We build equipment to order for single hospitals, and several now ask for a mobile robot that disinfects empty rooms with UV-C light. We need a design that our own small shop can build and adapt.

1. Light: 360 W of lamps, shining all round. Use the 36 W, 1,200 mm T8 UV-C tubes that hospitals stock: 26 mm thick, 1,199.4 mm between cap faces, G13 caps. Tubes change without tools.
2. Two hours lit on its own battery. The battery comes out within 15 minutes, with the rest of the robot left assembled.
3. Travel at 0.8 m/s. Climb a 1:12 ramp and stay put on it with the power off. Cross 15 mm door sills.
4. Pass a 700 mm clear doorway, turn within a 1.2 m circle, and stand no higher than 1.9 m.
5. At most 85 kg. It must not fall when pushed sideways with 80 N at 1.5 m. One porter can push a dead robot on the level with 50 N.
6. A person anywhere around it puts the lamps out, even one standing still, and even while the robot turns.
7. It stops short of obstacles and stair edges from full speed, forward and in reverse. The stop button and a bystander's radio stop must not depend on software.
8. Outer surfaces are wiped daily with disinfectant and stand in UV-C light. No liquid may run in through the top.
9. 40 robots a year. Customers ask for different devices inside, so these must be easy to swap.
10. Factory cost of 9,000 euros each, and no more than 5,000 euros of tooling in all.
11. We are a sheet-metal and assembly shop with two fitters. We have no welder.

# The design

## What the rooms ask of the base

The doorway and turning circle fix the plan; the lamps fix the height. Parts add up to about 74.5 kg: frame 18.5, drives 8.5, casters 3.6, battery 15.5, electrics 9.0, shells 6.2, tower 13.2. My planning figure was 65 kg, so I size every load on the heavier sum, 731 N.

A 1:12 ramp asks 731 × 0.083 = 61 N. Rolling drag adds about 15 N and a gentle 0.3 m/s² adds 22 N, 98 N in all. Standing still on the ramp takes the 61 N alone.

## Turning about the lamps

Two driven wheels sit at mid-length, 460 mm apart, with a caster near each corner. The robot turns about the tower's own axis and its corners sweep about 1.07 m. Driven wheels 300 mm behind the middle would need only two casters, but the front corners would swing about 805 mm out, a 1.6 m circle.

Six wheels need suspension. At the foot of a 1:12 ramp the casters would hold rigid drive wheels 13 mm off the floor. Each wheel therefore rides on a milled 6061 aluminium trailing arm with 16 mm of travel each way. Its spring gives 6.5 N/mm × 42 mm = 273 N, which is 273 × 115/170 = 185 N at the tyre. The wheel's own weight brings that to about 220 N.

## Torque, grip and brakes

The ramp needs 98 × 0.0825 / 2 = 4.0 N m per wheel. A bought 165 mm hub motor gives 5 N m rated and 12 peak with no gearbox, belt or separate bearings. At the ramp's foot the tyre load falls to about 180 N, so each tyre needs a friction of 49/180 = 0.27, or about 0.3 in reverse, when its own pull takes some load off it.

A 15 mm sill is harder. The two front casters carry about 145 N and need 1.33 times that, 194 N, to climb. Peak torque gives 24/0.0825 = 291 N, and the tyres need a friction of 0.44. To climb the sill themselves from rest, the driven wheels would need about 14 N m each, more than their peak, so the robot needs a run-up.

Spring-applied brakes of 4 N m in the hubs hold 97 N against the ramp's 61 N. Two pull knobs in the rear wall release them by cable, so a dead robot rolls against its drag alone.

## Ten tubes and a mirror

360 W means ten tubes. I stand them on a 320 mm circle, 99 mm apart. About a quarter of their light heads for the middle, where a polished aluminium drum, 230 mm across, sends it out again. Stainless steel would wipe more easily but reflects much less at 254 nm. The drum also hides the column, ballasts and wiring.

One 60 × 60 mm profile column carries the tower. Its eight slots take exactly five twin ballasts and three small boxes. A push of 80 N at 1.5 m puts 89 N m on its foot, about 0.9 kN on each of the two most loaded M8 screws. The lower holder plate is 8 mm thick because it carries that moment out to five studs on a 252 mm circle; the upper is 4 mm.

## Keeping it upright

The floor plate is 3 mm steel, not aluminium: its weight lies 40 mm above the floor. The battery sits low between the wheels. With the far casters swung inward they stand 207 mm from the middle, and the suspension lets the robot lean about 2 degrees, which costs another 11 mm with the centre of mass about 300 mm up. It falls at 731 × 0.196 / 1.5 = 95 N.

## Seeing people, legs and stairs

Ordinary infrared motion sensors would trip on the robot's own turning and miss a person standing still. Five thermal-array heads under the tower's top plate, 72 degrees apart and each seeing 100 degrees, recognise a person in single frames. They hold the lamp relay by a contact.

A 49 mm slot between upper and lower shell gives two laser scanners, at opposite corners, a view all round. From 0.8 m/s the brakes stop the robot in 0.25 m; delays of about 70 ms add 0.06, so 0.31 m. A stair sensor looking straight down, even at the nose, would see an edge only 474 − 290 = 184 mm before the trailing caster. Four range sensors inside the upper shell instead look out through the slot, 32 degrees down, and meet the floor 484 mm ahead of it, or 434 mm ahead of a caster that has not yet swung round. At 35 degrees that would be 383 mm, hardly more than the 0.37 m that brakes worn by a fifth take. The beams' middles pass 12 mm under the upper shell's rim, so the slot allows little less. The crest of a 1:12 ramp lengthens a beam by 88 mm, a 150 mm stair by 283, so each sensor opens 120 mm beyond the floor; a step of less than 64 mm stays unseen, and the hospitals must be asked whether they have any.

Down a ramp the brakes would need nearly 0.7 m from full speed. A tilt sensor on the controller board therefore holds the robot to 0.3 m/s there.

Stop button, radio receiver and charger plug open a safety relay that drops two contactors in series. The computer has no part in it.

## Two hours of current

Lamps take about 440 W from the battery, drives and logic 100 W. A 25.6 V, 60 Ah lithium iron phosphate pack holds 1,536 Wh; four fifths of that lasts 2.3 hours. The pack is strapped into an aluminium drawer that leaves through the rear wall.

## What forty a year can pay for

With no welder, the frame is 30 mm slotted profile, sawn and screwed. Its slots, and mounting rails on two side panels and in the front tray, let customers' devices move without new parts. Screwed straight to the tray, each different computer or router would need new holes. Most brackets, and the trays, liners and hatches, are laser-cut aluminium sheet, bent where they need it; the caster and pivot brackets are steel. None needs tools of its own.

The shells decide the tooling money. Glass-fibre laminate needs hours of handwork per shell, and injection moulds far exceed 5,000 euros. I choose 3 mm ABS, vacuum-formed over simple moulds and trimmed on a router. That asks for 1.5 degrees of draft and rounded edges. Paint shields the ABS from UV-C.

Motors, casters, relays, converters, inverter, ballasts and sensors are bought.

## Leads that move and leads that part

Motor leads leave through the hollow axles and hang in a slack loop before their clips. The brake cables bow upward for the same reason. Fixed leads run in slotted ducts and tie mounts. The tower's mains and signal plugs mate by themselves as it is lowered; the deck's studs enter its plate first and guide it. Tower plates, drum rings and deck are earthed.

## Building and opening it

Floor plate, rails and posts come first, then casters, drives, front tray and side panels. The deck plate, liners, scanners and lower shell follow, then the rear tray and battery. The base can run open before its upper shell goes on. The tower is wired on the bench and set on spacers that pass through the shell, so the shell carries none of it. A raised land and a foam gasket are meant to keep liquid out. Tubes go in last, by a quarter turn.

For the battery, both rear hatches, one plug and four screws come off. For the computer, five nuts free the whole tower, then the upper hatch, one plug and twelve screws come off to free the upper shell.

## Check against the brief

1. Light: met, 10 × 36 W all round, with 1.6 mm of play for the tube; no tools, provided that the tubes are stocked with their sleeves on and these prove to fit the holders.
2. Two hours: met by calculation at 2.3. Battery change: to be timed.
3. Speed: met except downhill, 558 degrees a second on an 82.5 mm radius is 0.80 m/s; downhill it is missed at 0.3 m/s, which calls for stronger brakes or the buyer's answer. Ramp and holding: met, 4.0 of 5 N m and 61 of 97 N, on floors that give the tyres a friction of 0.3. Sills: to be tested, and only forward with a run-up, at 0.3 m/s or less; full speed takes casters and brackets to their limit. What slows the robot before a sill, and how it crosses one in reverse, must still be worked out.
4. Doorway: met, about 605 mm wide. Turning: met, 1.07 m. Height: met, 1,701 mm.
5. Mass: met, 74.5 kg. Push: met, 95 N. Dead robot: met by estimate, 15 N.
6. Person detection: to be tested.
7. Obstacles: to be tested, but missed for overhanging ones to the rear; nothing looks for them, so the robot may back only along the way that it came. The rear needs a range sensor and a depth camera like the front's, but the deck is flat there, so the range sensor must be tilted outward to see a low bed frame in time; where both fit round the upper hatch and the rear tray has to be worked out. Ahead, the range sensor meets a bed frame 0.34 m before the tubes do: enough for 0.31 m, but not for the 0.37 m of worn brakes, so it must look further forward or the brakes be renewed sooner. Stair edges: met by calculation on a level landing, 0.31 m against 0.43, or 0.37 with brakes worn by a fifth. Met by calculation too where a ramp runs down to a stair: the robot keeps to 0.3 m/s downhill, where even worn brakes stop it in 74.5 × 0.3² / 2 / (78 − 61) + 0.02 = 0.22 m. Stops without software: met.
8. Wiping, UV-C and the deck seal: to be tested. Liquid at the tower's top: missed, since it isn't sealed yet; the sensor head needs a gasket, and its open lead notch a seal.
9. Changing devices: met in part. Those that clip on the rails, computer and router among them, change without new holes or parts, but for any of them the tower and upper shell must come off first; whether lifting the tower for each change is easy enough is a question to the buyer.
10. Cost and tooling: not costed; quotes for parts and moulds have to be set against the 9,000 and 5,000 euros before release. Formed shells, bent sheet, screwed profile and gearless motors serve them.
11. Shop: met for welding, since nothing is welded; milled, turned, printed and formed parts have to be ordered outside. The fitters' hours are not costed, and whether two can build forty a year isn't shown; a first robot must be built against the clock.

Trade-offs remain. The tubes stand bare, because a guard would take light. A broken one can cut, so each must wear an FEP sleeve that holds the shards, shrunk over both caps before the tube is stocked; its loss of light and its fit in the holders have to be measured, and the hospitals must say whether they will stock tubes so. A range sensor in the deck's nose looks for overhanging obstacles ahead of the tower, but its field is only about 100 mm wide near the deck, which leaves low corners off the middle to the depth camera in the front face. A very glossy floor can stop the robot; the stair sensors must be tried on polished hospital floors, and exchanged if they lose them. Work on the computer or the devices on the rails means lifting the tower.

## Bare glass, a blind rear and an unsealed top

The model that follows doesn't yet have the tube sleeves, the rear's sensors or the seals at the tower's top. All three hold up its release.

design.py (build123d, millimetres) builds the pieces and their assembly, and ends with product, the parts list, where each made piece names the folder of its shop programs. Its other words: bodies: what moves as one, the first standing still; joins: how the copies of a body hold; joints: a tree, each at 0 in the pose drawn; holds_by: the pair that keeps a setting, or hand, or load; stops: copies that meet at the end of a range; couples: gears, screws, belts and cables; rolls: how it runs on the floor; springs: their two ends; cables: drawn only; order: each copy with the way it comes from, and how far; show: about six seconds of the product at work; along: threaded on before the wire is fixed; yearly: how many are made in a year; spec: the ratings, loads, sizes and flows of such a product; drives: what moves each axis. Part 1 of 4:

FILE: design.py
"""Mobile UV-C disinfection robot: a two-wheel base that carries ten germicidal tubes round a mirror drum."""

import math
from collections import namedtuple

from build123d import *


# ---- Shells. The front is toward -y, the robot's left toward +x.
HALF_LENGTH, HALF_WIDTH = 474, 302
NOSE_HALF, SWEEP = 185, 12  # each end is straight this far out, then swept back
STEP_Y, WAIST_Y = 286, 256
UPPER_WAIST, LOWER_WAIST = 278, 272
SKIRT_Z, LEDGE_Z, BROW_Z, DECK_Z = 35, 163, 212, 375
SLOPE, SLOPE_Y, CROWN_R = 10, -140, 800  # the deck falls toward the front
NOSE_R, CORNER_R, STEP_R, WAIST_R, EDGE_R = 200, 25, 16, 10, 8
WALL = 3
DRAFT = 1.5
LEDGE_OPENING = (520, 880, 40)  # width, length, corner radius
LAND_R, LAND_H, LAND_SLOPE, DECK_BORE = 145, 3, 25, 212  # a raised land under the holder plate sheds water from the tower's opening
GASKET_R, GASKET_EYE, GASKET_T, GASKET_FITTED = (120, 132), (16.5, 30), 6, 4
SHELL_HOLE = 6.5  # M5, with room for the shells' scatter and warmth
GAUGE_WINDOW = (29, 59)
PANEL_HOLE, SENSOR_HOLE, SONAR_HOLE, CAMERA_HOLE = 22.3, 12.2, 18, 16.5
SONAR_X, SONAR_Z = 140, 114
RELEASE_X, RELEASE_Z, RELEASE_DEPTH, RELEASE_PROUD = 150, 88, 40, 14  # a knob in the rear wall frees each brake
CAMERA_CASE, UV_AT = (36, 36, 24), (-130, 195)
Hatch = namedtuple("Hatch", "rim notch notch_z width z screw_x screw_z")  # in the rear wall; the battery slides out through both notches
UPPER_HATCH = Hatch(BROW_Z, 240, (BROW_Z - 10, 345), 290, (213, 357), 133, (228, 333))
LOWER_HATCH = Hatch(SKIRT_Z, 200, (68, LEDGE_Z + 10), 248, (56, LEDGE_Z), 112, (80, 140))
NOTCH_R, FINGER_HOLE = 5, 38
CAMERA_Z, PUCK_Y, WARNING_X, WARNING_Z = 271, 381, 100, 286
LEAN = math.tan(math.radians(DRAFT))

# ---- Frame
FLOOR_Z, FLOOR_T, FLOOR_SIZE = 40, 3, (528, 890)
FLOOR_TOP = FLOOR_Z + FLOOR_T
BAR, BAR_CORE, BAR_THREAD, BAR_VOID = 30, 6.8, 25, (23.2, 3.4)  # slot-8 aluminium profile
BAR_COUNTERBORE = (15, 9)  # lets a screw head bear on the core, not on the lips
BAR_SLOT = [(4.1, 15), (4.1, 12.8), (8.25, 12.8), (8.25, 10.2), (4.05, 6)]
RAIL_X, END_Y, POST_Y, REAR_POST_Y, TIE_X = 110, 430, 160, 375, 225
CROSS_LENGTH, POST_LENGTH, REAR_POST_LENGTH = 480, 227, 217
LONG_LENGTH, TIE_LENGTH = 2 * END_Y - BAR, 2 * POST_Y - BAR
RAIL_TOP = FLOOR_TOP + BAR
POST_TOP = RAIL_TOP + POST_LENGTH
PLATE_Z, PLATE_T = POST_TOP + BAR, 5
PLATE_TOP = PLATE_Z + PLATE_T
TONGUE_Y, TONGUE_END, TONGUE_W, STOP_WELL = 296, 326, 96, 44  # a fork that backs the deck beside the stop button
BUMPER_X, PROP_Y, PROP_H = 35, 345, 32
FLOOR_BOLT_Y, END_BOLT_X = (-330, 0, 300), 220
CLIFF_AT, CLIFF_TILT, CLIFF_DEPTH, CLIFF_HOLE = (253, -305, 293), 32, 35, 12.5  # a drop sensor in each corner looks out through the slot, at the floor 480 ahead of the caster
CLIFF_STRIP, CLIFF_DROP, CLIFF_WEB, CLIFF_BOLT_X = 36, 8, 17, (175, 205)  # its bracket: width, middle under the cross rail's slot, web beside the sensor's axis, screws
CLIFF_KEY, CLIFF_NOTCH, CLIFF_TIE = (7.9, 4), (13, 9), 72  # a tongue beside the bend keys it in the rail's slot 8; the lead is tied on the web
DECK_WINDOW, DECK_WINDOW_AT = (55, 160, 12), (177, -40)
CLEAR = {3: 3.4, 4: 4.5, 5: 5.5, 6: 6.6, 8: 9}  # clearance holes
CLINCH = {4: (5.4, 7.9, 2), 5: (6.4, 8.7, 2), 6: (8.7, 11, 4)}  # shank, body, height

# ---- Drive wheels and suspension
WHEEL_D, WHEEL_W, WHEEL_X = 165, 46, 230
AXLE_Z, AXLE_D, AXLE_FLAT, AXLE_END = WHEEL_D / 2, 16, 6.5, -80
WHEEL_NOTCH = (199, 90)
ARM_X, ARM_W, ARM_LEVER, PIVOT_Z, ARM_BOSS_R = 172, 38, 170, 64, 15  # the pivot lies low, so that a pull takes little load off the tyre
ARM_TOP, ARM_TAIL, ARM_DEPTH, WEB_DEPTH, WEB_Y = AXLE_Z - PIVOT_Z, 191, 21, 17.5, (95, 132, 150)
ARM_SWING = 5.5  # 16 each way at the wheel; the foot of a 1:12 ramp asks 13
CAP_LENGTH, CAP_GAP, CAP_H, CAP_R, CAP_CHANNEL, CAP_BOLTS = 42, 1, 19.5, 4, 16.4, (22, 27)  # four M6 at 8 N m
PIN_D, BUSH_D, BUSH_L, BUSH_FLANGE = 12, 14, 12, (20, 1.5)
BUSH_PRESS, BUSH_BORE = 0.05, 12.05  # pressing closes the bore by 0.035
FORK_GAP, FORK_T, FORK_LENGTH, FORK_BOLTS = 42, 4, 60, (18, 42)
SPRING_LEVER, SPRING_D, SPRING_WIRE, SPRING_COILS = 115, 35, 3.5, 7.5
SPRING_FREE, SPRING_FITTED, SPRING_POCKET = 112, 70, (36, 2)
ROD_D, ROD_PLAIN, ROD_LENGTH, ROD_SLOT, ROD_TAP, ROD_BAR_Z = 12, 100, 150, (15, 18), 14, 24  # the thread stands above the free spring, so that the nut winds it down
SEAT_D, SEAT_T, SEAT_PILOT, SEAT_SPIGOT, SEAT_BORE = 38, 5, (27, 5), (20, 48), 12.2
BUFFER_D, BUFFER_H = 20, 10  # 4 clear inside the coils, which swing 3.1 aside at full bump
LEVER_X, LEVER_R, LEVER_SWING, ANCHOR_Y = 197, 40, 25, 50  # the hub brake's hand release, between arm and hub
RELEASE_PULL = round(LEVER_R * math.sin(math.radians(LEVER_SWING)))
RELEASE_BOW = (178, 190, 165)  # the crest of the Bowden sheath, which stays slack at full bump
GUARD_X, GUARD_FOOT, GUARD_HALF, GUARD_H, GUARD_LIP, GUARD_BOLT = (-29, 28), (18, 21), 88, 143, 24, (-20, 100)
SPRING_Y, SPRING_Z = SPRING_LEVER - ARM_LEVER, AXLE_Z - SPRING_POCKET[1]
SEAT_Z = SPRING_Z + SPRING_FITTED

# ---- Casters
CASTER_X, CASTER_Y, CASTER_H, CASTER_D, CASTER_TRAIL = 232, 315, 100, 75, 25
CASTER_PLATE, CASTER_BOLTS, CASTER_NOTCH_R = 2.5, 46, 67
HAT_T, HAT_SPAN, HAT_FOOT, HAT_W, HAT_TAB, HAT_BOLTS = 3, 140, 27, 66, (16, 88), (40, 172)
HAT_TOP = CASTER_H + HAT_T

# ---- Shell brackets: the wall and rim that each carries, its place, its row of shell screws and the bolts of its foot
Mount = namedtuple("Mount", "wall rim y foot_z heel row_z row bolts bolt width neck")
CORNER = Mount(HALF_WIDTH, SKIRT_Z, 340, HAT_TOP, 263, 121, (-25, 0, 25), [(272, -10), (272, 10)], 5, 72, 72)
WAIST = Mount(LOWER_WAIST, SKIRT_Z, 125, FLOOR_TOP, 222, 96, (-13.5, 13.5), [(236, -13.5), (236, 13.5)], 5, 52, 52)
HANGER = Mount(UPPER_WAIST, BROW_Z, POST_Y, PLATE_TOP, 163, 251, (-35, 0, 35), [(175, 0), (205, 0)], 6, 94, 30)
MOUNT_T, MOUNT_R, MOUNT_EDGE = 3, 4, 12

# ---- Battery and electronics
BATTERY, BATTERY_Y = (172, 330, 188), 25
SHEET_T, SHEET_R = 2, 2
PAN_INSIDE, PAN_H, PAN_Y, MAT_T = 176, 27, (-174, END_Y + BAR / 2), 4  # a drawer; it slides out at the rear
PAN_NECK, PAN_FRONT, PAN_FRONT_Z, PAN_EAR, PAN_EAR_Z, PAN_SCREW_X = 90, 194, (135, 268), 244, 175, 66
RUNNER_X, RUNNER_Y, RUNNER_SCREWS = (77, 94.5), (-150, 410), (-120, 130, 380)
RUNNER_LIP, RUNNER_HOOK = (3.5, PAN_H + 1), (7, 5)  # the hooks lie 1 over the pan's sides, all along its travel
RUNNER_SCREW_X, RUNNER_PILOT = 86, (3.8, 20)
STOP_W, STOP_FOOT, STOP_LIP, STOP_NOTCH, STOP_BOLT = 120, 24, 14, 40, (45, 14)  # the pan's front edge slides under it
BATTERY_Z = RAIL_TOP + SHEET_T + MAT_T
BATTERY_TOP = BATTERY_Z + BATTERY[2]
POLE_X, POLE_Y, POLE_W, POLE_H, BOOT_T = 50, 130, 24, 16, 2
STRAP_W, STRAP_T, STRAP_LEG, STRAP_STUD, STRAP_TOE = 30, 3, 170.5, 187, 197  # 4 of room at each end of the case
PAD_LENGTH, PAD_T, PAD_FITTED = 300, 12, 8  # the foam takes up 2 either way in the case's height
STRAP_RISE = MAT_T + BATTERY[2] + PAD_FITTED
FAN_Y, FAN_BOLTS, FAN_H, FAN_BORE, FILTER = 290, 71.5, 27, 76, (62, 90, 3)
DAMPER_H, DAMPER_Y = 25, (197, 388)
TRAY_W, TRAY_Y, TRAY_LIP, TRAY_FLANGES = 310, (183, 404), 18, (15, 70)
TRAY_MID = sum(TRAY_Y) / 2
TRAY_Z = RAIL_TOP + DAMPER_H
TRAY_TOP = TRAY_Z + SHEET_T
REAR_Z, REAR_W, REAR_WING, WING_Y, REAR_BOLT_X = RAIL_TOP + REAR_POST_LENGTH, 264, 33, (210, 365), 60
REAR_TOP = REAR_Z + SHEET_T
SERVICE_Y, SERVICE_Z, SERVICE_H, ISOLATOR_X, SOCKET_X, FUSES_X = 458, 319, 56, -90, -45, 48
GROMMET_HOLE, GROMMET_BORE, FAN_LEAD, SONAR_LEAD = 20, 16, (-45, -202), (135, 118)  # the bore passes an RJ45 plug
Unit = namedtuple("Unit", "at size bolts bolt")  # a flanged case: its middle, its sizes, its screws from the middle
FLANGE_T = 2
TRAY_RAIL = (132, 90)  # length, and between its screws: computer and router each clip on a rail of their own
TRAY_RAIL_FEET = [(-TRAY_RAIL[1] / 2, 0), (TRAY_RAIL[1] / 2, 0)]
COMPUTER = Unit((-85, -292), (110, 130, 45), TRAY_RAIL_FEET, 4)
ROUTER = Unit((60, -340), (83, 70, 25), TRAY_RAIL_FEET, 4)
INVERTER = Unit((0, 262), (230, 120, 66), [(x, y) for x in (-123, 123) for y in (-42, 42)], 5)
FUSE_BLOCK = Unit((0, 0), (96, 32, 36), [(-56, 0), (56, 0)], 4)
MAIN_FUSE = Unit((40, 243), (60, 30, 28), [(-37, 0), (37, 0)], 4)
BATTERY_SOCKET_X = -55
DRIVER = Unit((-75, 0), (104, 75, 33), [(-59, 0), (59, 0)], 4)
BALLAST = Unit((0, 0), (30, 250, 28), [(0, -133), (0, 133)], 4)
MAINS_BOX = Unit((0, 0), (28, 80, 26), [(0, -47), (0, 47)], 4)
JUNCTION_BOX = Unit((0, 0), (28, 60, 22), [(0, -37), (0, 37)], 4)
DETECTOR_BOX = Unit((0, 0), (28, 80, 32), [(0, -47), (0, 47)], 4)
EARTH_AT, EARTH_ANGLE, EARTH_R, LUG_T = (110, 0), -72, 87, 1  # on the deck plate, and on both holder plates
RING_EARTH_ANGLE = -63  # inside both drum rings
MAINS_AT, SIGNAL_AT, DECK_PLUG_AT = (55, 0), (-55, 0), (0, -62)  # two sockets on the bridge, one in the deck plate
SOCKET_DEPTH, PLUG_D, TOWER_PLUG_L, DECK_PLUG_L, BATTERY_PLUG_L = 20, 26, 30, 38, 44
BRIDGE_SPAN, BRIDGE_FOOT, BRIDGE_W, BRIDGE_H, BRIDGE_BOLTS = 160, 20, 40, 40, (182, 22)
BRIDGE_TOP = PLATE_TOP + BRIDGE_H
MATE_D, MATE_COLLAR, MATE_L = 16, 4.5, 10  # the tower's plugs mate as it is set down, after its studs have entered
BOARD_AT, BOARD_SIZE, BOARD_T, BOARD_R, STANDOFF_H = (62, -254), (156, 84), 1.6, 2, 10
BOARD_HOLES = [(x, y) for x in (-72, -24, 24, 72) for y in (-22, 22)]
BOARD_Z = TRAY_Z + STANDOFF_H
PLUG_ROW, PLUG_H = 35, 10
PLUG_ROWS = (
    {"computer": -68, "right drive": -51, "supply": -36, "rear right sonar": -24, "front fan": -12, "rear fan": -1, "inverter": 11, "contactors": 28, "rear left sonar": 46, "left drive": 64},
    {"front right sonar": -70, "stop relay": -50, "service": -28, "tower": -7, "deck": 24, "lamp relay": 52, "front left sonar": 70})
END_PLUGS = {"front guard": (72, 0), "rear guard": (-72, 0)}
PLUGS = {name: (x, side * PLUG_ROW) for side, row in zip((1, -1), PLUG_ROWS) for name, x in row.items()} | END_PLUGS
PANEL_X, PANEL_Z, PANEL_SIZE, PANEL_BOLT_Z = RAIL_X + BAR / 2, 245, (350, 100), 35
DUCT_Z, DUCT, DUCT_WALL, DUCT_PITCH, DUCT_SLOT = 173, (40, 25), 1.5, 12.5, 8
SADDLE, SADDLE_WAY = (28, 16), (24, 14)
CLIP_Y, CLIP_BOLT, MOTOR_LEAD_D = -85, 11, 5.5
DIN_Y, DIN_LENGTH, DIN_BOLTS, DIN_H = 70, 158, 120, 7.5  # TH35 x 7.5 mounting rail
LAMP_RELAY_Y, CONTACTOR_Y, RESISTOR_Y = 12.5, (114, 50), 82  # on the left rail
RELAY_Y, CONVERTER_Y = (12.5, 37.5), (76, 121)  # on the right rail
END_BRACKET_Y = ((-3.5, 141.5), (-3.5, 143.5))  # they close each rail's row at both ends
SCANNER_AT, SCANNER_Z, SCANNER_BOLTS = (215, -400), 142, 40
SHELF_W, SHELF_T, SHELF_R, SHELF_BOLTS = 60, 3, 4, 30
LINER_T, LINER_R, LINER_Z, LINER_X, LINER_CUT = 1, 1.5, (125, 225), 205, 30
LINER_Y = REAR_POST_Y + (BAR + LINER_T) / 2
LINER_BOLT_Z, LINER_MID, LAP_Y, LAP = (145, 205), sum(LINER_Z) / 2, 208, 24
COVER_X, COVER_HALF, COVER_TOP, COVER_BOLT_Y = CROSS_LENGTH / 2, 155, 328, (-120, 0, 120)

# ---- Tower
TUBES, TUBE_R = 10, 160
TUBE_D, TUBE_LENGTH, TUBE_CAP, TUBE_PINS = 26, 1199.4, 20, 12.7  # T8 tube with G13 caps
STAR_Z, STAR_T, LOBE_R, SCALLOP_R = DECK_Z + LAND_H + GASKET_FITTED, 4, 20, 38
FOOT_T = 8  # the lower plate carries the column out to the tower's studs
STAR_TOP = STAR_Z + FOOT_T
HOLDER_D, HOLDER_H, HOLDER_SEAT, HOLDER_BOLTS, HOLDER_TAP, HOLDER_SPOUT = 37, 34, 14, 26, 10, (24, 12.5)
TOWER_H = 1229  # between the plates: 1.6 of play for the longest tube
CROWN_Z = STAR_TOP + TOWER_H
CROWN_TOP = CROWN_Z + STAR_T
RING_D, RING_WALL, RING_H, RING_TAP, LEAD_HOLE = 228.6, 6.35, 50, 10, 8.5  # tube 9 x 1/4 inch
RING_BOLT_R = (RING_D - RING_WALL) / 2
DRUM_T, DRUM_LAP, DRUM_HOLE = 0.8, 14, 4  # two open halves, drawn onto the rings by their screws
DRUM_ARC, DRUM_FLAT, DRUM_BEND_R, DRUM_HEM = 88, 1.5, 1, 7  # the seams lie behind the front and rear tubes
DRUM_Z, DRUM_H = STAR_TOP + RING_H - DRUM_LAP, TOWER_H - 2 * (RING_H - DRUM_LAP)
SPACER_D, SPACER_NECK, SPACER_WAY, SPACER_TAP = 30, 16, 20, 21  # its shoulder backs the shell under the gasket
FOOT_STUDS, FOOT_R, STUD_L, STUD_PROUD = 5, 126, 35, 19  # outside the drum, between the tubes: five nuts free the whole tower, and it fits one way only
SPACER_L, SPACER_SHOULDER = STAR_Z - PLATE_TOP, DECK_Z + LAND_H - WALL - PLATE_TOP
COLUMN_W, COLUMN_FLANGE_T, NECK_W = 2 * BAR, 8, 76  # 60 x 60 slot-8 profile
COLUMN_VOID = [(4.75, 27.8), (4.75, 24.4), (9.4, 19.5), (9.4, 0)]
COLUMN_LENGTH = TOWER_H - COLUMN_FLANGE_T
DOWEL_D, DOWEL_L, DOWEL_HOLE, DOWEL_DEPTH = 4, 20, 4.1, 13  # two at each end clock the upper holders to the lower
BALLAST_Z, MAINS_Z, JUNCTION_Z, DETECTOR_Z, SADDLE_Z = (650, 950), 600, 1500, 1490, (560, 850, 1140, 1420)
POD_W, POD_WALL, POD_FACE, POD_ROOF, POD_BOLTS = 30, 3, 28, 144, (124, 38)
PIR_R, PIR_DROP, PIR_TILT = 148, 19, 35  # each sees from 15 degrees up to 85 down, past the tubes
HEAD_W, HEAD_H, HEAD_R, HEAD_WALL, HEAD_BOLT, HEAD_SEAT = 68, 50, 10, 3, 26, 9
AERIAL_AT, HEAD_LEAD, CROWN_LEAD = (16, 37), (12, 8), (12, 62)
BEACON_BOLTS, BEACON_SPOUT = 28, (10, 8)
RECEIVER_AT, RECEIVER_SIZE = (70, 62), (46, 30, 28)

ON_FLOOR = (Align.CENTER, Align.CENTER, Align.MIN)
HANGING = (Align.CENTER, Align.CENTER, Align.MAX)
FLIP = Rot(180, 0, 0)
SIDES = (1, -1)


# ---- Places

def facing(point, way, across=None):
    """A place at point whose z points along way."""
    return Location(Plane(origin=point, x_dir=across, z_dir=way))


def fourfold(x, y):
    return [(sx * x, sy * y) for sx in SIDES for sy in SIDES]


def grid(dx, dy):
    return fourfold(dx / 2, dy / 2)


def polar(r, angle):
    return r * math.cos(math.radians(angle)), r * math.sin(math.radians(angle))


def ring_of(r, count, start=0):
    return [polar(r, start + 360 * k / count) for k in range(count)]


def on(points, z, turn=Location()):
    return [Pos(x, y, z) * turn for x, y in points]


def corner_places(x, y, z):
    """Four places whose x points away from the robot's middle plane."""
    return [Pos(px, py, z) * Rot(0, 0, 0 if px > 0 else 180) for px, py in fourfold(x, y)]


def wall_seat(rim, heading, z):
    """On a shell's leaning wall at height z above a point of its rim, facing outward."""
    rise = z - rim[2]
    return Pos(*rim) * Rot(0, 0, heading) * Pos(-rise * LEAN, 0, rise) * Rot(0, 90 - DRAFT, 0)


def deck_seat(x, down):
    """On the deck's front slope."""
    return Pos(0, SLOPE_Y, DECK_Z) * Rot(SLOPE, 0, 0) * Pos(x, -down, 0)


def mount_x(mount):
    return mount.wall - (mount.foot_z - mount.rim) * LEAN - WALL * math.hypot(1, LEAN)


def mount_places(mount):
    return corner_places(mount_x(mount), mount.y, mount.foot_z)


def mount_row(mount):
    """The heads of a bracket's shell screws, from the bracket's origin."""
    return [wall_seat((WALL * math.hypot(1, LEAN), y, 0), 0, mount.row_z - mount.foot_z) for y in mount.row]


def shell_screws(mount):
    return [place * seat for place in mount_places(mount) for seat in mount_row(mount)]


def mount_bolts(mount):
    return [(px, py + dy) for k in range(4) for x, dy in mount.bolts for px, py in [fourfold(x, mount.y)[k]]]


def unit_bolts(unit):
    return [(unit.at[0] + x, unit.at[1] + y) for x, y in unit.bolts]


def rear_seat(hatch, x, z):
    return wall_seat((x, HALF_LENGTH, hatch.rim), 90, z)


def hatch_screws(hatch):
    return [rear_seat(hatch, s * hatch.screw_x, z) for s in SIDES for z in hatch.screw_z]


def rear_face(x, y, z):
    """On an upright sheet, facing the rear."""
    return facing((x, y, z), (0, 1, 0), (1, 0, 0))


def lane_seat(lane, z):
    """Over one of the column's eight slots, y upward: lane is the face's heading and the side."""
    heading, side = lane
    return Rot(0, 0, heading) * facing((COLUMN_W / 2, side * BAR / 2, z), (1, 0, 0), (0, 1, 0))


STOP_SEAT, RESET_SEAT, OVERHEAD_SEAT = deck_seat(0, 160), deck_seat(70, 178), deck_seat(0, 302)
GAUGE_SEAT, START_SEAT, KEY_SEAT = (deck_seat(158, down) for down in (180, 238, 283))
PUCK_SEAT, UV_SEAT = Pos(0, PUCK_Y, DECK_Z), Pos(*UV_AT, DECK_Z)
CAMERA_SEAT, WARNING_SEAT = (wall_seat((x, -HALF_LENGTH, BROW_Z), -90, z) for x, z in ((0, CAMERA_Z), (WARNING_X, WARNING_Z)))
SONAR_SEATS = [wall_seat((x, y, SKIRT_Z), math.copysign(90, y), SONAR_Z) for x, y in fourfold(SONAR_X, HALF_LENGTH)]
RELEASE_SEATS = [wall_seat((s * RELEASE_X, HALF_LENGTH, SKIRT_Z), 90, RELEASE_Z) for s in SIDES]
FOOT_BOLTS = ring_of(FOOT_R, FOOT_STUDS, 180 / FOOT_STUDS)
UPPER_SCREWS, LOWER_SCREWS = shell_screws(HANGER), shell_screws(CORNER) + shell_screws(WAIST)
UPPER_HOLES = {
    PANEL_HOLE: [STOP_SEAT, RESET_SEAT, START_SEAT, KEY_SEAT, WARNING_SEAT],
    SENSOR_HOLE: [OVERHEAD_SEAT, UV_SEAT, PUCK_SEAT],
    CAMERA_HOLE: [CAMERA_SEAT],
    SPACER_WAY: on(FOOT_BOLTS, DECK_Z + LAND_H),
    SHELL_HOLE: UPPER_SCREWS + hatch_screws(UPPER_HATCH)}
LOWER_HOLES = {SONAR_HOLE: SONAR_SEATS, SENSOR_HOLE: RELEASE_SEATS, SHELL_HOLE: LOWER_SCREWS + hatch_screws(LOWER_HATCH)}
ISOLATOR_SEAT, SOCKET_SEAT, FUSES_SEAT = (rear_face(x, SERVICE_Y, SERVICE_Z) for x in (ISOLATOR_X, SOCKET_X, FUSES_X))
PAN_FRONT_Y = LINER_Y + LINER_T / 2
MAIN_FUSE_SEAT = rear_face(MAIN_FUSE.at[0], PAN_FRONT_Y, MAIN_FUSE.at[1]) * FLIP
BATTERY_SOCKET_SEAT = rear_face(BATTERY_SOCKET_X, PAN_FRONT_Y + SHEET_T, MAIN_FUSE.at[1])

HAT_FEET = [(x + dx, y + dy) for x, y in fourfold(CASTER_X, CASTER_Y) for dx, dy in grid(*HAT_BOLTS)]
HAT_EARS = sorted({(x - CASTER_X, s * (CORNER.y + dy - CASTER_Y)) for x, dy in CORNER.bolts for s in SIDES})
FORK_FEET = [(s * ARM_X + dx, dy - ARM_LEVER) for s in SIDES for dx, dy in grid(*FORK_BOLTS)]
FAN_FEET = [(dx, s * FAN_Y + dy) for s in SIDES for dx, dy in grid(FAN_BOLTS, FAN_BOLTS)]
GUARD_FEET = fourfold(WHEEL_X + GUARD_BOLT[0], GUARD_BOLT[1])
STOP_Y = PAN_Y[0] - 1 - SHEET_T / 2
STOP_FEET = [(s * STOP_BOLT[0], STOP_Y - STOP_BOLT[1]) for s in SIDES]
RUNNER_FEET = [(s * RUNNER_SCREW_X, y) for s in SIDES for y in RUNNER_SCREWS]
STRAP_FEET = [(0, BATTERY_Y + s * STRAP_STUD) for s in SIDES]
PAN_SCREWS = [(s * PAN_SCREW_X, END_Y) for s in SIDES]
FLOOR_NUTS = {6: HAT_FEET, 5: mount_bolts(WAIST) + STOP_FEET + GUARD_FEET, 4: FAN_FEET}
FLOOR_BOLTS = [(s * RAIL_X, y) for s in SIDES for y in FLOOR_BOLT_Y]
ROD_FEET = [(s * ARM_X, SPRING_Y) for s in SIDES]
POSTS, REAR_POSTS, END_BOLTS = fourfold(RAIL_X, POST_Y), [(s * RAIL_X, REAR_POST_Y) for s in SIDES], fourfold(END_BOLT_X, END_Y)
BRIDGE_FEET = grid(*BRIDGE_BOLTS)
DAMPERS = [(s * RAIL_X, -y) for s in SIDES for y in DAMPER_Y]
STANDOFFS = [(BOARD_AT[0] + x, BOARD_AT[1] + y) for x, y in BOARD_HOLES]
PANEL_NUTS = unit_bolts(DRIVER) + [(DIN_Y + s * DIN_BOLTS / 2, 0) for s in SIDES]
EARTH_STUD = polar(EARTH_R, EARTH_ANGLE)
CORES, RING_BOLTS = grid(BAR, BAR), ring_of(RING_BOLT_R, 5)
DOWELS = [(s * (BAR + BAR_VOID[0]) / 2, s * (BAR + BAR_VOID[0]) / 2) for s in SIDES]
HEAD_BOLTS = [(s * HEAD_BOLT, -s * HEAD_BOLT) for s in SIDES]
TUBE_ANGLES = [-90 + 360 * k / TUBES for k in range(TUBES)]
HOLDER_HOLES = [tuple(Vector(polar(TUBE_R, a)) + Vector(polar(s * HOLDER_BOLTS / 2, a + 90)))[:2] for a in TUBE_ANGLES for s in SIDES]
DRUM_BOLT_ANGLES, POD_ANGLES = (-72, 0, 72), [36 + 72 * k for k in range(5)]
POD_HOLES = [tuple(Vector(polar(POD_BOLTS[0], a)) + Vector(polar(s * POD_BOLTS[1] / 2, a + 90)))[:2] for a in POD_ANGLES for s in SIDES]
PIR_SEAT = Pos(PIR_R, 0, -PIR_DROP) * Rot(0, 90 + PIR_TILT, 0)
AERIAL_SEAT = Pos(HEAD_W / 2, *AERIAL_AT) * Rot(0, 90, 0)


# ---- Sketches that several pieces share

def rounded(corners):
    """A polygon from (x, y) or (x, y, radius)."""
    if sum(a[0] * b[1] - b[0] * a[1] for a, b in zip(corners, corners[1:] + corners[:1])) < 0:
        corners = corners[::-1]
    with BuildSketch() as outline:
        Polygon(*[c[:2] for c in corners], align=None)
        for x, y, *radius in corners:
            if radius and radius[0]:
                fillet(outline.vertices().sort_by_distance((x, y, 0))[0], radius[0])
    return outline.sketch


def folded(line, t, r):
    """The section of a strip, t thick about its middle line, bent at an inside radius r."""
    points = [Vector(*p) for p in line]
    ways = [(b - a).normalized() for a, b in zip(points, points[1:])]
    left, right = [], []
    for point, before, after in zip(points, ways[:1] + ways, ways + ways[-1:]):
        mitre = Vector(-before.Y - after.Y, before.X + after.X) * (t / 2 / (1 + before.dot(after)))
        turn = before.cross(after).Z
        radii = (0, 0) if abs(turn) < 1e-6 else (r, r + t) if turn > 0 else (r + t, r)
        left.append((*tuple(point + mitre)[:2], radii[0]))
        right.append((*tuple(point - mitre)[:2], radii[1]))
    return rounded(right + left[::-1])


def shell_plan(waist, inset):
    corner_y = HALF_LENGTH - (HALF_WIDTH - NOSE_HALF) * math.tan(math.radians(SWEEP))
    quarter = [(NOSE_HALF, HALF_LENGTH, NOSE_R), (HALF_WIDTH, corner_y, CORNER_R), (HALF_WIDTH, STEP_Y, STEP_R), (waist, WAIST_Y, WAIST_R)]
    half = quarter + [(x, -y, r) for x, y, r in quarter[::-1]]
    with BuildSketch() as plan:
        add(rounded(half + [(-x, -y, r) for x, y, r in half]))
        if inset:
            offset(amount=-inset)
    return plan.sketch


def deck_profile(inset):
    reach = HALF_LENGTH + 30
    nose_z = DECK_Z - (reach + SLOPE_Y) * math.tan(math.radians(SLOPE))
    with BuildSketch() as side:
        add(rounded([(-reach, 0), (reach, 0), (reach, DECK_Z), (SLOPE_Y, DECK_Z, CROWN_R), (-reach, nose_z)]))
        if inset:
            offset(amount=-inset)
    return side.sketch


def slot_section():
    return mirrored([(4.1, BAR)] + BAR_SLOT[1:])


def bar_section():
    with BuildSketch() as section:
        RectangleRounded(BAR, BAR, 2)
        with PolarLocations(0, 4):
            add(slot_section(), mode=Mode.SUBTRACT)
        Circle(BAR_CORE / 2, mode=Mode.SUBTRACT)
        with GridLocations(BAR_VOID[0], BAR_VOID[0], 2, 2):
            Circle(BAR_VOID[1] / 2, mode=Mode.SUBTRACT)
    return section.sketch


def column_section():
    with BuildSketch() as section:
        RectangleRounded(COLUMN_W, COLUMN_W, 2)
        with PolarLocations(0, 4):
            add(mirrored(COLUMN_VOID), mode=Mode.SUBTRACT)
            with Locations([(s * BAR / 2, BAR / 2) for s in SIDES]):
                add(slot_section(), mode=Mode.SUBTRACT)
            with Locations(DOWELS[0]):
                Circle(BAR_VOID[1] / 2, mode=Mode.SUBTRACT)
        with Locations(CORES):
            Circle(BAR_CORE / 2, mode=Mode.SUBTRACT)
    return section.sketch


def star_outline():
    """One lobe for each tube, with a scallop between each two."""
    half = 180 / TUBES
    along, across = polar(TUBE_R, half)
    centre_r = along + math.sqrt((LOBE_R + SCALLOP_R) ** 2 - across ** 2)
    touch = lambda lobe, scallop: Vector(polar(TUBE_R, lobe)) + (Vector(polar(centre_r, scallop)) - Vector(polar(TUBE_R, lobe))).normalized() * LOBE_R
    with BuildSketch() as star:
        with BuildLine():
            for a in TUBE_ANGLES:
                ThreePointArc(touch(a, a - half), polar(TUBE_R + LOBE_R, a), touch(a, a + half))
                ThreePointArc(touch(a, a + half), polar(centre_r - SCALLOP_R, a + half), touch(a + 2 * half, a + half))
        make_face()
    return star.sketch


def mirrored(half):
    """A polygon from the corners of its +x half."""
    return rounded(half + [(-x, *rest) for x, *rest in half[::-1]])


def turned(profile):
    """A solid of revolution about z from (r, z) or (r, z, radius)."""
    with BuildPart() as body:
        revolve(Plane.XZ * rounded(profile), Axis.Z)
    return body.part



def upper_body(inset=0, below=0):
    foot = BROW_Z - below
    with BuildPart() as body:
        extrude(Plane.XY.offset(foot) * shell_plan(UPPER_WAIST, inset - below * LEAN), DECK_Z - foot + 5, taper=DRAFT)
        extrude(Plane.YZ * deck_profile(inset), HALF_LENGTH, both=True, mode=Mode.INTERSECT)
        deck = body.faces().filter_by(lambda f: f.normal_at().Z > 0.9)
        fillet(deck.edges().filter_by(lambda e: abs(e.center().X) > 1 or abs(e.center().Y) > STEP_Y), EDGE_R - inset)
        top, rim = DECK_Z + LAND_H - inset, LAND_R - inset * math.tan(math.radians(LAND_SLOPE / 2))
        add(turned([(0, top - 12), (rim + 12 / math.tan(math.radians(LAND_SLOPE)), top - 12), (rim, top, EDGE_R - inset), (0, top)]))
        flank = body.faces().filter_by(GeomType.CONE).sort_by(Axis.Z)[-1]
        fillet(flank.edges().filter_by(lambda e: e.bounding_box().max.Z < top - LAND_H + 0.1), EDGE_R + inset)
    return body.part


def lower_body(inset=0, below=0):
    foot = SKIRT_Z - below
    with BuildPart() as body:
        extrude(Plane.XY.offset(foot) * shell_plan(LOWER_WAIST, inset - below * LEAN), LEDGE_Z - inset - foot, taper=DRAFT)
        fillet(body.faces().sort_by(Axis.Z)[-1].edges(), EDGE_R - inset)
    return body.part


def notch_seat(hatch):
    return rear_face(0, HALF_LENGTH, sum(hatch.notch_z) / 2)


def notch_outline(hatch):
    with BuildSketch() as notch:
        RectangleRounded(hatch.notch, hatch.notch_z[1] - hatch.notch_z[0], NOTCH_R)
    return notch.sketch


def make_upper_shell():
    with BuildPart() as shell:
        add(upper_body())
        add(upper_body(WALL, 1), mode=Mode.SUBTRACT)
        with Locations((0, 0, DECK_Z + LAND_H)):
            Hole(DECK_BORE / 2, 2 * WALL)
        extrude(notch_seat(UPPER_HATCH) * notch_outline(UPPER_HATCH), -4 * WALL, mode=Mode.SUBTRACT)
        with BuildSketch(Plane(GAUGE_SEAT)):
            RectangleRounded(*GAUGE_WINDOW, 2.5)
        extrude(amount=2 * WALL, both=True, mode=Mode.SUBTRACT)
        for d, seats in UPPER_HOLES.items():
            with Locations(seats):
                Hole(d / 2, 2 * WALL)
    return shell.part


def make_lower_shell():
    with BuildPart() as shell:
        add(lower_body())
        add(lower_body(WALL, 1), mode=Mode.SUBTRACT)
        with BuildSketch(Plane.XY.offset(LEDGE_Z)):
            RectangleRounded(*LEDGE_OPENING)
        extrude(amount=2 * WALL, both=True, mode=Mode.SUBTRACT)
        extrude(notch_seat(LOWER_HATCH) * notch_outline(LOWER_HATCH), LEDGE_OPENING[1] / 2 - HALF_LENGTH - 1, mode=Mode.SUBTRACT)
        for d, seats in LOWER_HOLES.items():
            with Locations(seats):
                Hole(d / 2, 2 * WALL)
    return shell.part


def on_hatch(hatch, x, z):
    """A point of the rear wall, as seen from a hatch's origin."""
    return tuple((rear_seat(hatch, 0, sum(hatch.z) / 2).inverse() * rear_seat(hatch, x, z)).position)[:2]


def make_upper_hatch():
    """The isolator and the charge socket are reached through it."""
    hatch = UPPER_HATCH
    with BuildPart() as cover:
        with BuildSketch():
            RectangleRounded(hatch.z[1] - hatch.z[0], hatch.width, NOTCH_R)
            with Locations([on_hatch(hatch, s * hatch.screw_x, z) for s in SIDES for z in hatch.screw_z]):
                Circle(SHELL_HOLE / 2, mode=Mode.SUBTRACT)
            with Locations([on_hatch(hatch, x, SERVICE_Z) for x in (ISOLATOR_X, SOCKET_X)]):
                Circle(FINGER_HOLE / 2, mode=Mode.SUBTRACT)
        extrude(amount=SHEET_T)
    return cover.part


def make_lower_hatch():
    """Its flange closes the ledge."""
    hatch, mid = LOWER_HATCH, SHEET_T / 2
    foot, knee = (on_hatch(hatch, 0, z)[0] for z in (hatch.z[0], hatch.z[1] + mid + 0.5))
    reach = HALF_LENGTH - LEDGE_OPENING[1] / 2 - 2
    with BuildPart() as cover:
        extrude(Plane.XZ * folded([(foot, mid), (knee, mid), (knee - reach * LEAN, mid - reach)], SHEET_T, EDGE_R), hatch.width / 2, both=True)
        with Locations([(*on_hatch(hatch, s * hatch.screw_x, z), SHEET_T) for s in SIDES for z in hatch.screw_z]):
            Hole(SHELL_HOLE / 2, SHEET_T)
    return cover.part


def make_deck_gasket():
    """Closed-cell foam, stuck under the holder plate, with an eye round each spacer."""
    with BuildPart() as gasket:
        with BuildSketch():
            Circle(GASKET_R[1])
            Circle(GASKET_R[0], mode=Mode.SUBTRACT)
            with Locations(FOOT_BOLTS):
                Circle(GASKET_EYE[1] / 2)
                Circle(GASKET_EYE[0] / 2, mode=Mode.SUBTRACT)
        extrude(amount=GASKET_T)
    return gasket.part


def shell_bracket(mount):
    """An angle whose upright leans with the shell's wall."""
    heel, rise = mount.heel - mount_x(mount), mount.row_z - mount.foot_z
    tip, half = rise + math.copysign(MOUNT_EDGE, rise), MOUNT_T / 2
    upright = lambda z: (-half * math.hypot(1, LEAN) - z * LEAN, z)
    side = [(heel, mount.neck / 2, 5), (-40, mount.neck / 2, 8), (-14, mount.width / 2, 8)] if mount.neck < mount.width else [(heel, mount.width / 2, 5)]
    side.append((10, mount.width / 2, 0))
    with BuildPart() as bracket:
        extrude(Plane.XZ * folded([(heel, half), upright(half), upright(tip)], MOUNT_T, MOUNT_R), mount.width, both=True)
        extrude(rounded(side + [(x, -y, r) for x, y, r in side[::-1]]), 2 * abs(tip), both=True, mode=Mode.INTERSECT)
        with Locations([(x - mount_x(mount), y, MOUNT_T) for x, y in mount.bolts]):
            Hole(CLEAR[mount.bolt] / 2, 2 * MOUNT_T)
        with Locations(mount_row(mount)):
            Hole(CLINCH[5][0] / 2, WALL + 2 * MOUNT_T)
    return bracket.part


def make_corner_bracket():
    return shell_bracket(CORNER)


def make_waist_bracket():
    return shell_bracket(WAIST)


def make_shell_hanger():
    return shell_bracket(HANGER)


# ---- Frame

def make_floor_plate():
    with BuildPart() as plate:
        with BuildSketch() as outline:
            RectangleRounded(*FLOOR_SIZE, 8)
            with Locations(fourfold(CASTER_X + CASTER_NOTCH_R, CASTER_Y)):
                SlotCenterToCenter(2 * CASTER_NOTCH_R, 2 * CASTER_NOTCH_R, mode=Mode.SUBTRACT)
            with Locations([(s * (WHEEL_NOTCH[0] + 50), 0) for s in SIDES]):
                RectangleRounded(100, 2 * WHEEL_NOTCH[1], 8, mode=Mode.SUBTRACT)
            fillet(outline.vertices().filter_by(lambda v: abs(v.X) > FLOOR_SIZE[0] / 2 - 1 and abs(v.Y) < END_Y), 4)
            with Locations([(0, s * FAN_Y) for s in SIDES]):  # air inlets
                for x, length in ((0, 74), (12, 70), (24, 56)):
                    with Locations({(x, 0), (-x, 0)}):
                        SlotOverall(length, 8, rotation=90, mode=Mode.SUBTRACT)
            for size, points in FLOOR_NUTS.items():
                with Locations(points):
                    Circle(CLINCH[size][0] / 2, mode=Mode.SUBTRACT)
            for size, points in ((5, RUNNER_FEET), (6, FLOOR_BOLTS + END_BOLTS + ROD_FEET + FORK_FEET), (8, POSTS + REAR_POSTS)):
                with Locations(points):
                    Circle(CLEAR[size] / 2, mode=Mode.SUBTRACT)
        extrude(amount=FLOOR_T)
    return plate.part


def tapped_bar(length):
    """A length of profile along x, tapped M8 in both ends."""
    with BuildPart() as bar:
        extrude(Plane.YZ * bar_section(), length / 2, both=True)
        with Locations([facing((s * length / 2, 0, 0), (s, 0, 0)) for s in SIDES]):
            Hole(4, BAR_THREAD)
    return bar.part


def make_long_rail():
    with BuildPart() as rail:
        add(tapped_bar(LONG_LENGTH))
        with Locations([(y, 0) for y in (-POST_Y, POST_Y, REAR_POST_Y)]):
            Hole(CLEAR[8] / 2)
    return rail.part


def butted_bar(x):
    """A length of profile that two others butt against, x from its middle; the screws come from +y."""
    with BuildPart() as bar:
        extrude(Plane.YZ * bar_section(), CROSS_LENGTH / 2, both=True)
        with Locations([facing((s * x, BAR / 2, 0), (0, 1, 0)) for s in SIDES]):
            CounterBoreHole(CLEAR[8] / 2, BAR_COUNTERBORE[0] / 2, BAR_COUNTERBORE[1])
    return bar.part


def make_end_rail():
    return butted_bar(RAIL_X)


def make_cross_rail():
    with BuildPart() as rail:
        add(butted_bar(TIE_X))
        with GridLocations(2 * RAIL_X, 0, 2, 1):
            Hole(CLEAR[8] / 2)
    return rail.part


def make_post():
    return tapped_bar(POST_LENGTH)


def make_rear_post():
    return tapped_bar(REAR_POST_LENGTH)


def make_tie_rail():
    return tapped_bar(TIE_LENGTH)


def make_deck_plate():
    edge, tongue, well = POST_Y + BAR / 2, TONGUE_W / 2, STOP_WELL / 2
    half = [(well, well - TONGUE_Y, 20), (well, -TONGUE_END, 6), (tongue, -TONGUE_END, 12), (tongue, -edge, 12), (CROSS_LENGTH / 2, -edge, 6), (CROSS_LENGTH / 2, edge, 6)]
    with BuildPart() as plate:
        with BuildSketch():
            add(mirrored(half))
            for points, d in ((POSTS + FOOT_BOLTS, CLEAR[8]), (mount_bolts(HANGER), CLEAR[6]), ([MAINS_AT, SIGNAL_AT], GROMMET_HOLE), ([DECK_PLUG_AT], PANEL_HOLE), ([EARTH_AT] + BRIDGE_FEET, 4)):
                with Locations(points):
                    Circle(d / 2, mode=Mode.SUBTRACT)
            with Locations([(s * DECK_WINDOW_AT[0], DECK_WINDOW_AT[1]) for s in SIDES]):  # over the motor drivers
                RectangleRounded(*DECK_WINDOW, mode=Mode.SUBTRACT)
        extrude(amount=PLATE_T)
    return plate.part


def make_socket_bridge():
    """It holds the tower's two sockets up to the holder plate."""
    leg, toe, low, high = BRIDGE_SPAN / 2, BRIDGE_SPAN / 2 + BRIDGE_FOOT, SHEET_T / 2, BRIDGE_H - SHEET_T / 2
    line = [(-toe, low), (-leg, low), (-leg, high), (leg, high), (leg, low), (toe, low)]
    with BuildPart() as bridge:
        extrude(Plane.XZ * folded(line, SHEET_T, SHEET_R), BRIDGE_W / 2, both=True)
        for points, d in (([MAINS_AT, SIGNAL_AT], PANEL_HOLE), (BRIDGE_FEET, CLEAR[4])):
            with Locations(points):
                Hole(d / 2)
    return bridge.part


def make_caster_bracket():
    leg, low, high = (HAT_SPAN + HAT_T) / 2, HAT_T / 2, CASTER_H - FLOOR_TOP + HAT_T / 2
    toe = HAT_SPAN / 2 + HAT_FOOT
    line = [(-toe, low), (-leg, low), (-leg, high), (leg, high), (leg, low), (toe, low)]
    with BuildPart() as bracket:
        extrude(Plane.YZ * folded(line, HAT_T, HAT_T), HAT_W / 2, both=True)
        with BuildSketch(Plane.XY.offset(high - low)):  # a tab for the corner bracket
            with Locations((HAT_W / 2, 0)):
                RectangleRounded(2 * HAT_TAB[0], HAT_TAB[1], 8)
        extrude(amount=HAT_T)
        for points, d in ((grid(*HAT_BOLTS), CLEAR[6]), (grid(CASTER_BOLTS, CASTER_BOLTS), CLINCH[6][0]), (HAT_EARS, CLINCH[5][0])):
            with Locations(points):
                Hole(d / 2)
    return bracket.part


# ---- Suspension

def arm_profile():
    """Seen from the side, with the pivot at the origin and the axle toward +y."""
    web, belly = ARM_TOP - WEB_DEPTH, ARM_TOP - ARM_DEPTH
    with BuildSketch() as side:
        add(rounded([(0, -ARM_BOSS_R), (WEB_Y[0], web, 30), (WEB_Y[1], web, 20), (WEB_Y[2], belly, 20), (ARM_TAIL, belly, 12),
                     (ARM_TAIL, ARM_TOP, 2), (WEB_Y[0], ARM_TOP, 30), (0, ARM_BOSS_R)]))
        with BuildLine():
            ThreePointArc((0, ARM_BOSS_R), (-ARM_BOSS_R, 0), (0, -ARM_BOSS_R))
            Line((0, -ARM_BOSS_R), (0, ARM_BOSS_R))
        make_face()
    return side.sketch


def make_swing_arm():
    with BuildPart() as arm:
        extrude(Plane.YZ * arm_profile(), ARM_W / 2, both=True)
        with Locations([facing((s * ARM_W / 2, 0, 0), (s, 0, 0)) for s in SIDES]):
            CounterSinkHole(BUSH_D / 2, BUSH_D / 2 + 0.5, ARM_W, 90)
        with Locations(facing((0, ARM_LEVER, ARM_TOP), (1, 0, 0))):
            Cylinder(AXLE_D / 2, ARM_W, mode=Mode.SUBTRACT)
        with Locations([(x, ARM_LEVER + y) for x, y in grid(*CAP_BOLTS)]):
            Hole(3)
        with Locations((0, SPRING_LEVER, ARM_TOP)):
            Hole(SPRING_POCKET[0] / 2, SPRING_POCKET[1])
        with BuildSketch(Plane.XY.offset(ARM_TOP)):
            with Locations((0, SPRING_LEVER)):
                SlotOverall(ROD_SLOT[1], ROD_SLOT[0], rotation=90)
        extrude(amount=-ARM_DEPTH, mode=Mode.SUBTRACT)
    return arm.part

def make_axle_clamp():
    """Its channel bears on the flat of the 16 mm hub-motor axle; the origin is on the axle."""
    with BuildPart() as cap:
        with BuildSketch(Plane.XY.offset(CAP_GAP)):
            RectangleRounded(ARM_W, CAP_LENGTH, CAP_R)
        extrude(amount=CAP_H)
        Box(ARM_W, CAP_CHANNEL, AXLE_FLAT, align=ON_FLOOR, mode=Mode.SUBTRACT)
        with Locations(grid(*CAP_BOLTS)):
            Hole(CLEAR[6] / 2)
    return cap.part


def make_pivot_bracket():
    leg, pin_z = (FORK_GAP + FORK_T) / 2, PIVOT_Z - FLOOR_TOP
    top, half = pin_z + 17, FORK_LENGTH / 2
    ear = [(half, -1, 0), (half, 22, 6), (13, top, 14)]
    with BuildPart() as bracket:
        extrude(Plane.XZ * folded([(-leg, top), (-leg, FORK_T / 2), (leg, FORK_T / 2), (leg, top)], FORK_T, FORK_T), half, both=True)
        extrude(Plane.YZ * rounded(ear + [(-y, z, r) for y, z, r in ear[::-1]]), FORK_GAP, both=True, mode=Mode.INTERSECT)
        with Locations(facing((0, 0, pin_z), (1, 0, 0))):
            Hole(PIN_D / 2)
        with Locations(grid(*FORK_BOLTS)):
            Hole(3)
    return bracket.part


def make_pivot_bush():
    bore, seat, rim, t = BUSH_BORE / 2, (BUSH_D + BUSH_PRESS) / 2, BUSH_FLANGE[0] / 2, BUSH_FLANGE[1]
    return turned([(bore, -BUSH_L), (seat - 0.3, -BUSH_L), (seat, -BUSH_L + 0.6), (seat, 0), (rim, 0), (rim, t), (bore + 0.3, t), (bore, t - 0.3)])


def make_spring_rod():
    """M6 in its foot, M10 for the preload nut, and a hole for the tommy bar that holds it while its foot is screwed down."""
    r = ROD_D / 2
    with BuildPart() as rod:
        add(turned([(0, 0), (r, 0), (r, ROD_PLAIN - 1), (5, ROD_PLAIN), (5, ROD_LENGTH - 1), (4, ROD_LENGTH), (0, ROD_LENGTH)]))
        with Locations(FLIP):
            Hole(3, ROD_TAP)
            Hole(2.5, ROD_TAP + 4)
        with Locations(facing((0, 0, ROD_BAR_Z), (1, 0, 0))):
            Hole(2)
    return rod.part


def make_spring_seat():
    """The pilot centres the top coil; the slimmer spigot backs the bump buffer."""
    bore, rim, pilot, step, stem, length = SEAT_BORE / 2, SEAT_D / 2, SEAT_PILOT[0] / 2, SEAT_PILOT[1], SEAT_SPIGOT[0] / 2, SEAT_SPIGOT[1]
    return turned([(bore, -length), (stem - 0.5, -length), (stem, 0.5 - length), (stem, -step), (pilot - 1, -step), (pilot, 1 - step), (pilot, 0), (rim, 0), (rim, SEAT_T), (bore, SEAT_T)])


def make_wheel_spring():
    with BuildPart() as spring:
        Cylinder(SPRING_D / 2, SPRING_FITTED, align=ON_FLOOR)
        Hole(SPRING_D / 2 - SPRING_WIRE)
    return spring.part


def make_wheel_guard():
    """It keeps fingers in the slot off the tyre; its origin is on the floor plate, at the wheel's middle."""
    (inner, outer), (foot_w, foot_l), low = GUARD_X, GUARD_FOOT, SHEET_T / 2
    edge, toe, top = outer - 3 * SHEET_T, GUARD_HALF + foot_l, GUARD_H + SHEET_T
    line = [(-toe, low), (-GUARD_HALF, low), (-GUARD_HALF, GUARD_H), (GUARD_HALF, GUARD_H), (GUARD_HALF, low), (toe, low)]
    with BuildPart() as guard:
        extrude(Plane.YZ.offset(inner) * folded(line, SHEET_T, SHEET_R), edge - inner)
        extrude(Plane.XZ * rounded([(inner, 0), (inner + foot_w, 0), (inner + foot_w, 20, 10), (edge, 95, 10), (edge, top), (inner, top)]), toe, both=True, mode=Mode.INTERSECT)
        extrude(Plane.XZ * folded([(inner, GUARD_H), (outer - low, GUARD_H), (outer - low, GUARD_H - GUARD_LIP)], SHEET_T, SHEET_R), GUARD_HALF - 5, both=True)
        with Locations([(GUARD_BOLT[0], s * GUARD_BOLT[1]) for s in SIDES]):
            Hole(CLEAR[5] / 2)
    return guard.part


# ---- Battery bay and electronics bays

def make_battery_pan():
    """A drawer, with its origin under the robot's axis. Its front closes the slot, and the two tabs beside it are screwed to the end rail."""
    x, mid, y = (PAN_INSIDE + SHEET_T) / 2, SHEET_T / 2, PAN_FRONT_Y + SHEET_T / 2
    (low, top), ear, root = (z - RAIL_TOP for z in PAN_FRONT_Z), PAN_EAR_Z - RAIL_TOP, PAN_FRONT_Y - SHEET_R
    front = [(PAN_NECK / 2, -1), (PAN_NECK / 2, low, 8), (PAN_FRONT / 2, low, 8), (PAN_FRONT / 2, ear - 10, 2), (PAN_EAR / 2, ear - 10, 5),
             (PAN_EAR / 2, ear + 10, 5), (PAN_FRONT / 2, ear + 10, 2), (PAN_FRONT / 2, top, 8)]
    under = Pos(0, 0, -RAIL_TOP)
    with BuildPart() as upright:
        extrude(Plane.YZ * folded([(root - 10, mid), (y, mid), (y, top)], SHEET_T, SHEET_R), PAN_EAR / 2, both=True)
        extrude(Plane.XZ * mirrored(front), PAN_Y[1], both=True, mode=Mode.INTERSECT)
        for seats, d in (([rear_face(s * RAIL_X, y + mid, PAN_EAR_Z) for s in SIDES], CLEAR[6]), ([BATTERY_SOCKET_SEAT], PANEL_HOLE),
                         ([MAIN_FUSE_SEAT * Pos(bolt) for bolt in MAIN_FUSE.bolts], CLINCH[4][0])):
            with Locations([under * seat for seat in seats]):
                Hole(d / 2, SHEET_T)
    with BuildPart() as pan:
        extrude(Plane.XZ.offset(-PAN_Y[1]) * folded([(-x, PAN_H), (-x, mid), (x, mid), (x, PAN_H)], SHEET_T, SHEET_R), PAN_Y[1] - PAN_Y[0])
        with BuildSketch():
            with Locations((0, PAN_Y[1])):
                RectangleRounded(PAN_NECK + 8, 2 * (PAN_Y[1] - root + 4), 2)
            for points, d in (([(0, FAN_Y)], FAN_BORE), (STRAP_FEET, 6), (PAN_SCREWS, CLEAR[6])):
                with Locations(points):
                    Circle(d / 2)
        extrude(amount=SHEET_T, mode=Mode.SUBTRACT)
        add(upright.part)
    return pan.part


def runner_section():
    (inner, outer), (lip, high), (hook, thick) = RUNNER_X, RUNNER_LIP, RUNNER_HOOK
    under, top = BAR + high, BAR + high + thick
    return [(inner, 0), (outer, 0), (outer, top), (outer - hook, top), (outer - hook, under), (outer - lip, under), (outer - lip, BAR), (inner, BAR)]


def make_pan_runner():
    """Its origin is on the floor plate, midway between the two runners."""
    middle = sum(RUNNER_Y) / 2
    with BuildPart() as runner:
        extrude(Plane.XZ * rounded(runner_section()), RUNNER_Y[1] - middle, both=True)
        with Locations(on([(RUNNER_SCREW_X, y - middle) for y in RUNNER_SCREWS], 0, FLIP)):
            Hole(RUNNER_PILOT[0] / 2, RUNNER_PILOT[1])
    return runner.part


def make_pan_stop():
    mid = SHEET_T / 2
    top = BAR + SHEET_T + 0.5 + mid
    with BuildPart() as stop:
        extrude(Plane.YZ * folded([(-STOP_FOOT, mid), (0, mid), (0, top), (STOP_LIP, top)], SHEET_T, SHEET_R), STOP_W / 2, both=True)
        with BuildSketch(Plane.XY.offset(top)):  # room for the strap's foot
            with Locations((0, STOP_LIP + mid + SHEET_R + 1)):
                RectangleRounded(STOP_NOTCH, 2 * STOP_LIP, 2)
        extrude(amount=SHEET_T, both=True, mode=Mode.SUBTRACT)
        with Locations([(x, y - STOP_Y) for x, y in STOP_FEET]):
            Hole(CLEAR[5] / 2)
    return stop.part


def make_battery_mat():
    with BuildPart() as mat:
        with BuildSketch():
            RectangleRounded(BATTERY[0] - 6, BATTERY[1] - 6, 6)
        extrude(amount=MAT_T)
    return mat.part


def make_battery_strap():
    low, high = STRAP_T / 2, STRAP_RISE + STRAP_T / 2
    line = [(-STRAP_TOE, low), (-STRAP_LEG, low), (-STRAP_LEG, high), (STRAP_LEG, high), (STRAP_LEG, low), (STRAP_TOE, low)]
    with BuildPart() as strap:
        extrude(Plane.XZ * folded(line, STRAP_T, STRAP_T), STRAP_W / 2, both=True)
        with GridLocations(2 * STRAP_STUD, 0, 2, 1):
            Hole(CLEAR[6] / 2)
    return strap.part


def make_front_tray():
    """About its own middle. Its outer lip shows in the slot."""
    near, far, mid = TRAY_MID - TRAY_Y[0], TRAY_MID - TRAY_Y[1], SHEET_T / 2
    down, up = TRAY_FLANGES
    line = [(near, -down), (near, mid), (far, mid), (far, mid + up), (far - TRAY_LIP, mid + up)]
    with BuildPart() as tray:
        extrude(Plane.YZ * folded(line, SHEET_T, SHEET_R), TRAY_W / 2, both=True)
        with BuildSketch():
            for points, d in ((unit_bolts(COMPUTER) + unit_bolts(ROUTER), CLINCH[4][0]), (STANDOFFS, 4.2), (DAMPERS, CLEAR[6]), ([FAN_LEAD], GROMMET_HOLE)):
                with Locations([(x, y + TRAY_MID) for x, y in points]):
                    Circle(d / 2)
            with Locations((14, BOARD_AT[1] + TRAY_MID)):  # the fan blows up through these, under the board
                with GridLocations(12, 0, 3, 1):
                    SlotOverall(64, 7, rotation=90)
        extrude(amount=SHEET_T, mode=Mode.SUBTRACT)
        with Locations([rear_face(s * SONAR_LEAD[0], far, SONAR_LEAD[1] - TRAY_Z) for s in SIDES]):
            Cylinder(GROMMET_HOLE / 2, SHEET_T, mode=Mode.SUBTRACT)
    return tray.part


def make_rear_tray():
    """It bridges the battery's way out. Leads run along its wings and over their lips; the rear flange faces the upper hatch."""
    mid, half = SHEET_T / 2, REAR_W / 2
    front, rear, bolt_z = POST_Y + BAR / 2 + mid, SERVICE_Y - mid, POST_TOP + BAR / 2 - REAR_Z
    down = Pos(0, 0, -REAR_Z)
    with BuildPart() as tray:
        extrude(Plane.YZ * folded([(front, bolt_z + 12), (front, mid), (rear, mid), (rear, SERVICE_H)], SHEET_T, SHEET_R), half, both=True)
        for x in (half + 3, -half - REAR_WING):
            extrude(Plane.YZ.offset(x) * folded([(WING_Y[0], -12), (WING_Y[0], mid), (WING_Y[1], mid)], SHEET_T, SHEET_R), REAR_WING - 3)
        with Locations((0, WING_Y[1])):
            Box(REAR_W + 6, WING_Y[1] - WING_Y[0] - 6, SHEET_T, align=(Align.CENTER, Align.MAX, Align.MIN))
        for seats, d in ((on(REAR_POSTS + [(0, PROP_Y)], REAR_TOP), CLEAR[8]), (on(unit_bolts(INVERTER), REAR_TOP), CLINCH[5][0]),
                         ([rear_face(s * REAR_BOLT_X, front + mid, REAR_Z + bolt_z) for s in SIDES], CLEAR[6]),
                         ([ISOLATOR_SEAT, SOCKET_SEAT], PANEL_HOLE), ([FUSES_SEAT * Pos(bolt) for bolt in FUSE_BLOCK.bolts], CLINCH[4][0])):
            with Locations([down * seat for seat in seats]):
                Hole(d / 2, SHEET_T)
        with BuildSketch(Plane(down * FUSES_SEAT)):
            RectangleRounded(FUSE_BLOCK.size[0] + 1, FUSE_BLOCK.size[1] + 1, 3)
        extrude(amount=-SHEET_T, mode=Mode.SUBTRACT)
    return tray.part


def make_side_panel():
    with BuildPart() as panel:
        with BuildSketch():
            RectangleRounded(*PANEL_SIZE, 5)
            with Locations(fourfold(POST_Y, PANEL_BOLT_Z)):
                Circle(CLEAR[6] / 2, mode=Mode.SUBTRACT)
            with Locations(PANEL_NUTS):
                Circle(CLINCH[4][0] / 2, mode=Mode.SUBTRACT)
        extrude(amount=SHEET_T)
    return panel.part


# The black band behind the slot closes the bays all round. Its pieces have their origins on the robot's axis, at the band's middle.
LINER_H = LINER_Z[1] - LINER_Z[0]
LINER_CORNER = [(LINER_X, LAP / 2 - LAP_Y), (LINER_X, LINER_CUT - LINER_Y), (LINER_X - LINER_CUT, -LINER_Y)]
LINER_LEAD = facing((LINER_X - LINER_CUT / 2, LINER_CUT / 2 - LINER_Y, 0), (1, -1, 0))


def lap_seats(sx, sy):
    """Where a liner laps on a side cover."""
    return [facing((sx * (LINER_X + LINER_T / 2), sy * LAP_Y, z - LINER_MID), (sx, 0, 0)) for z in LINER_BOLT_Z]
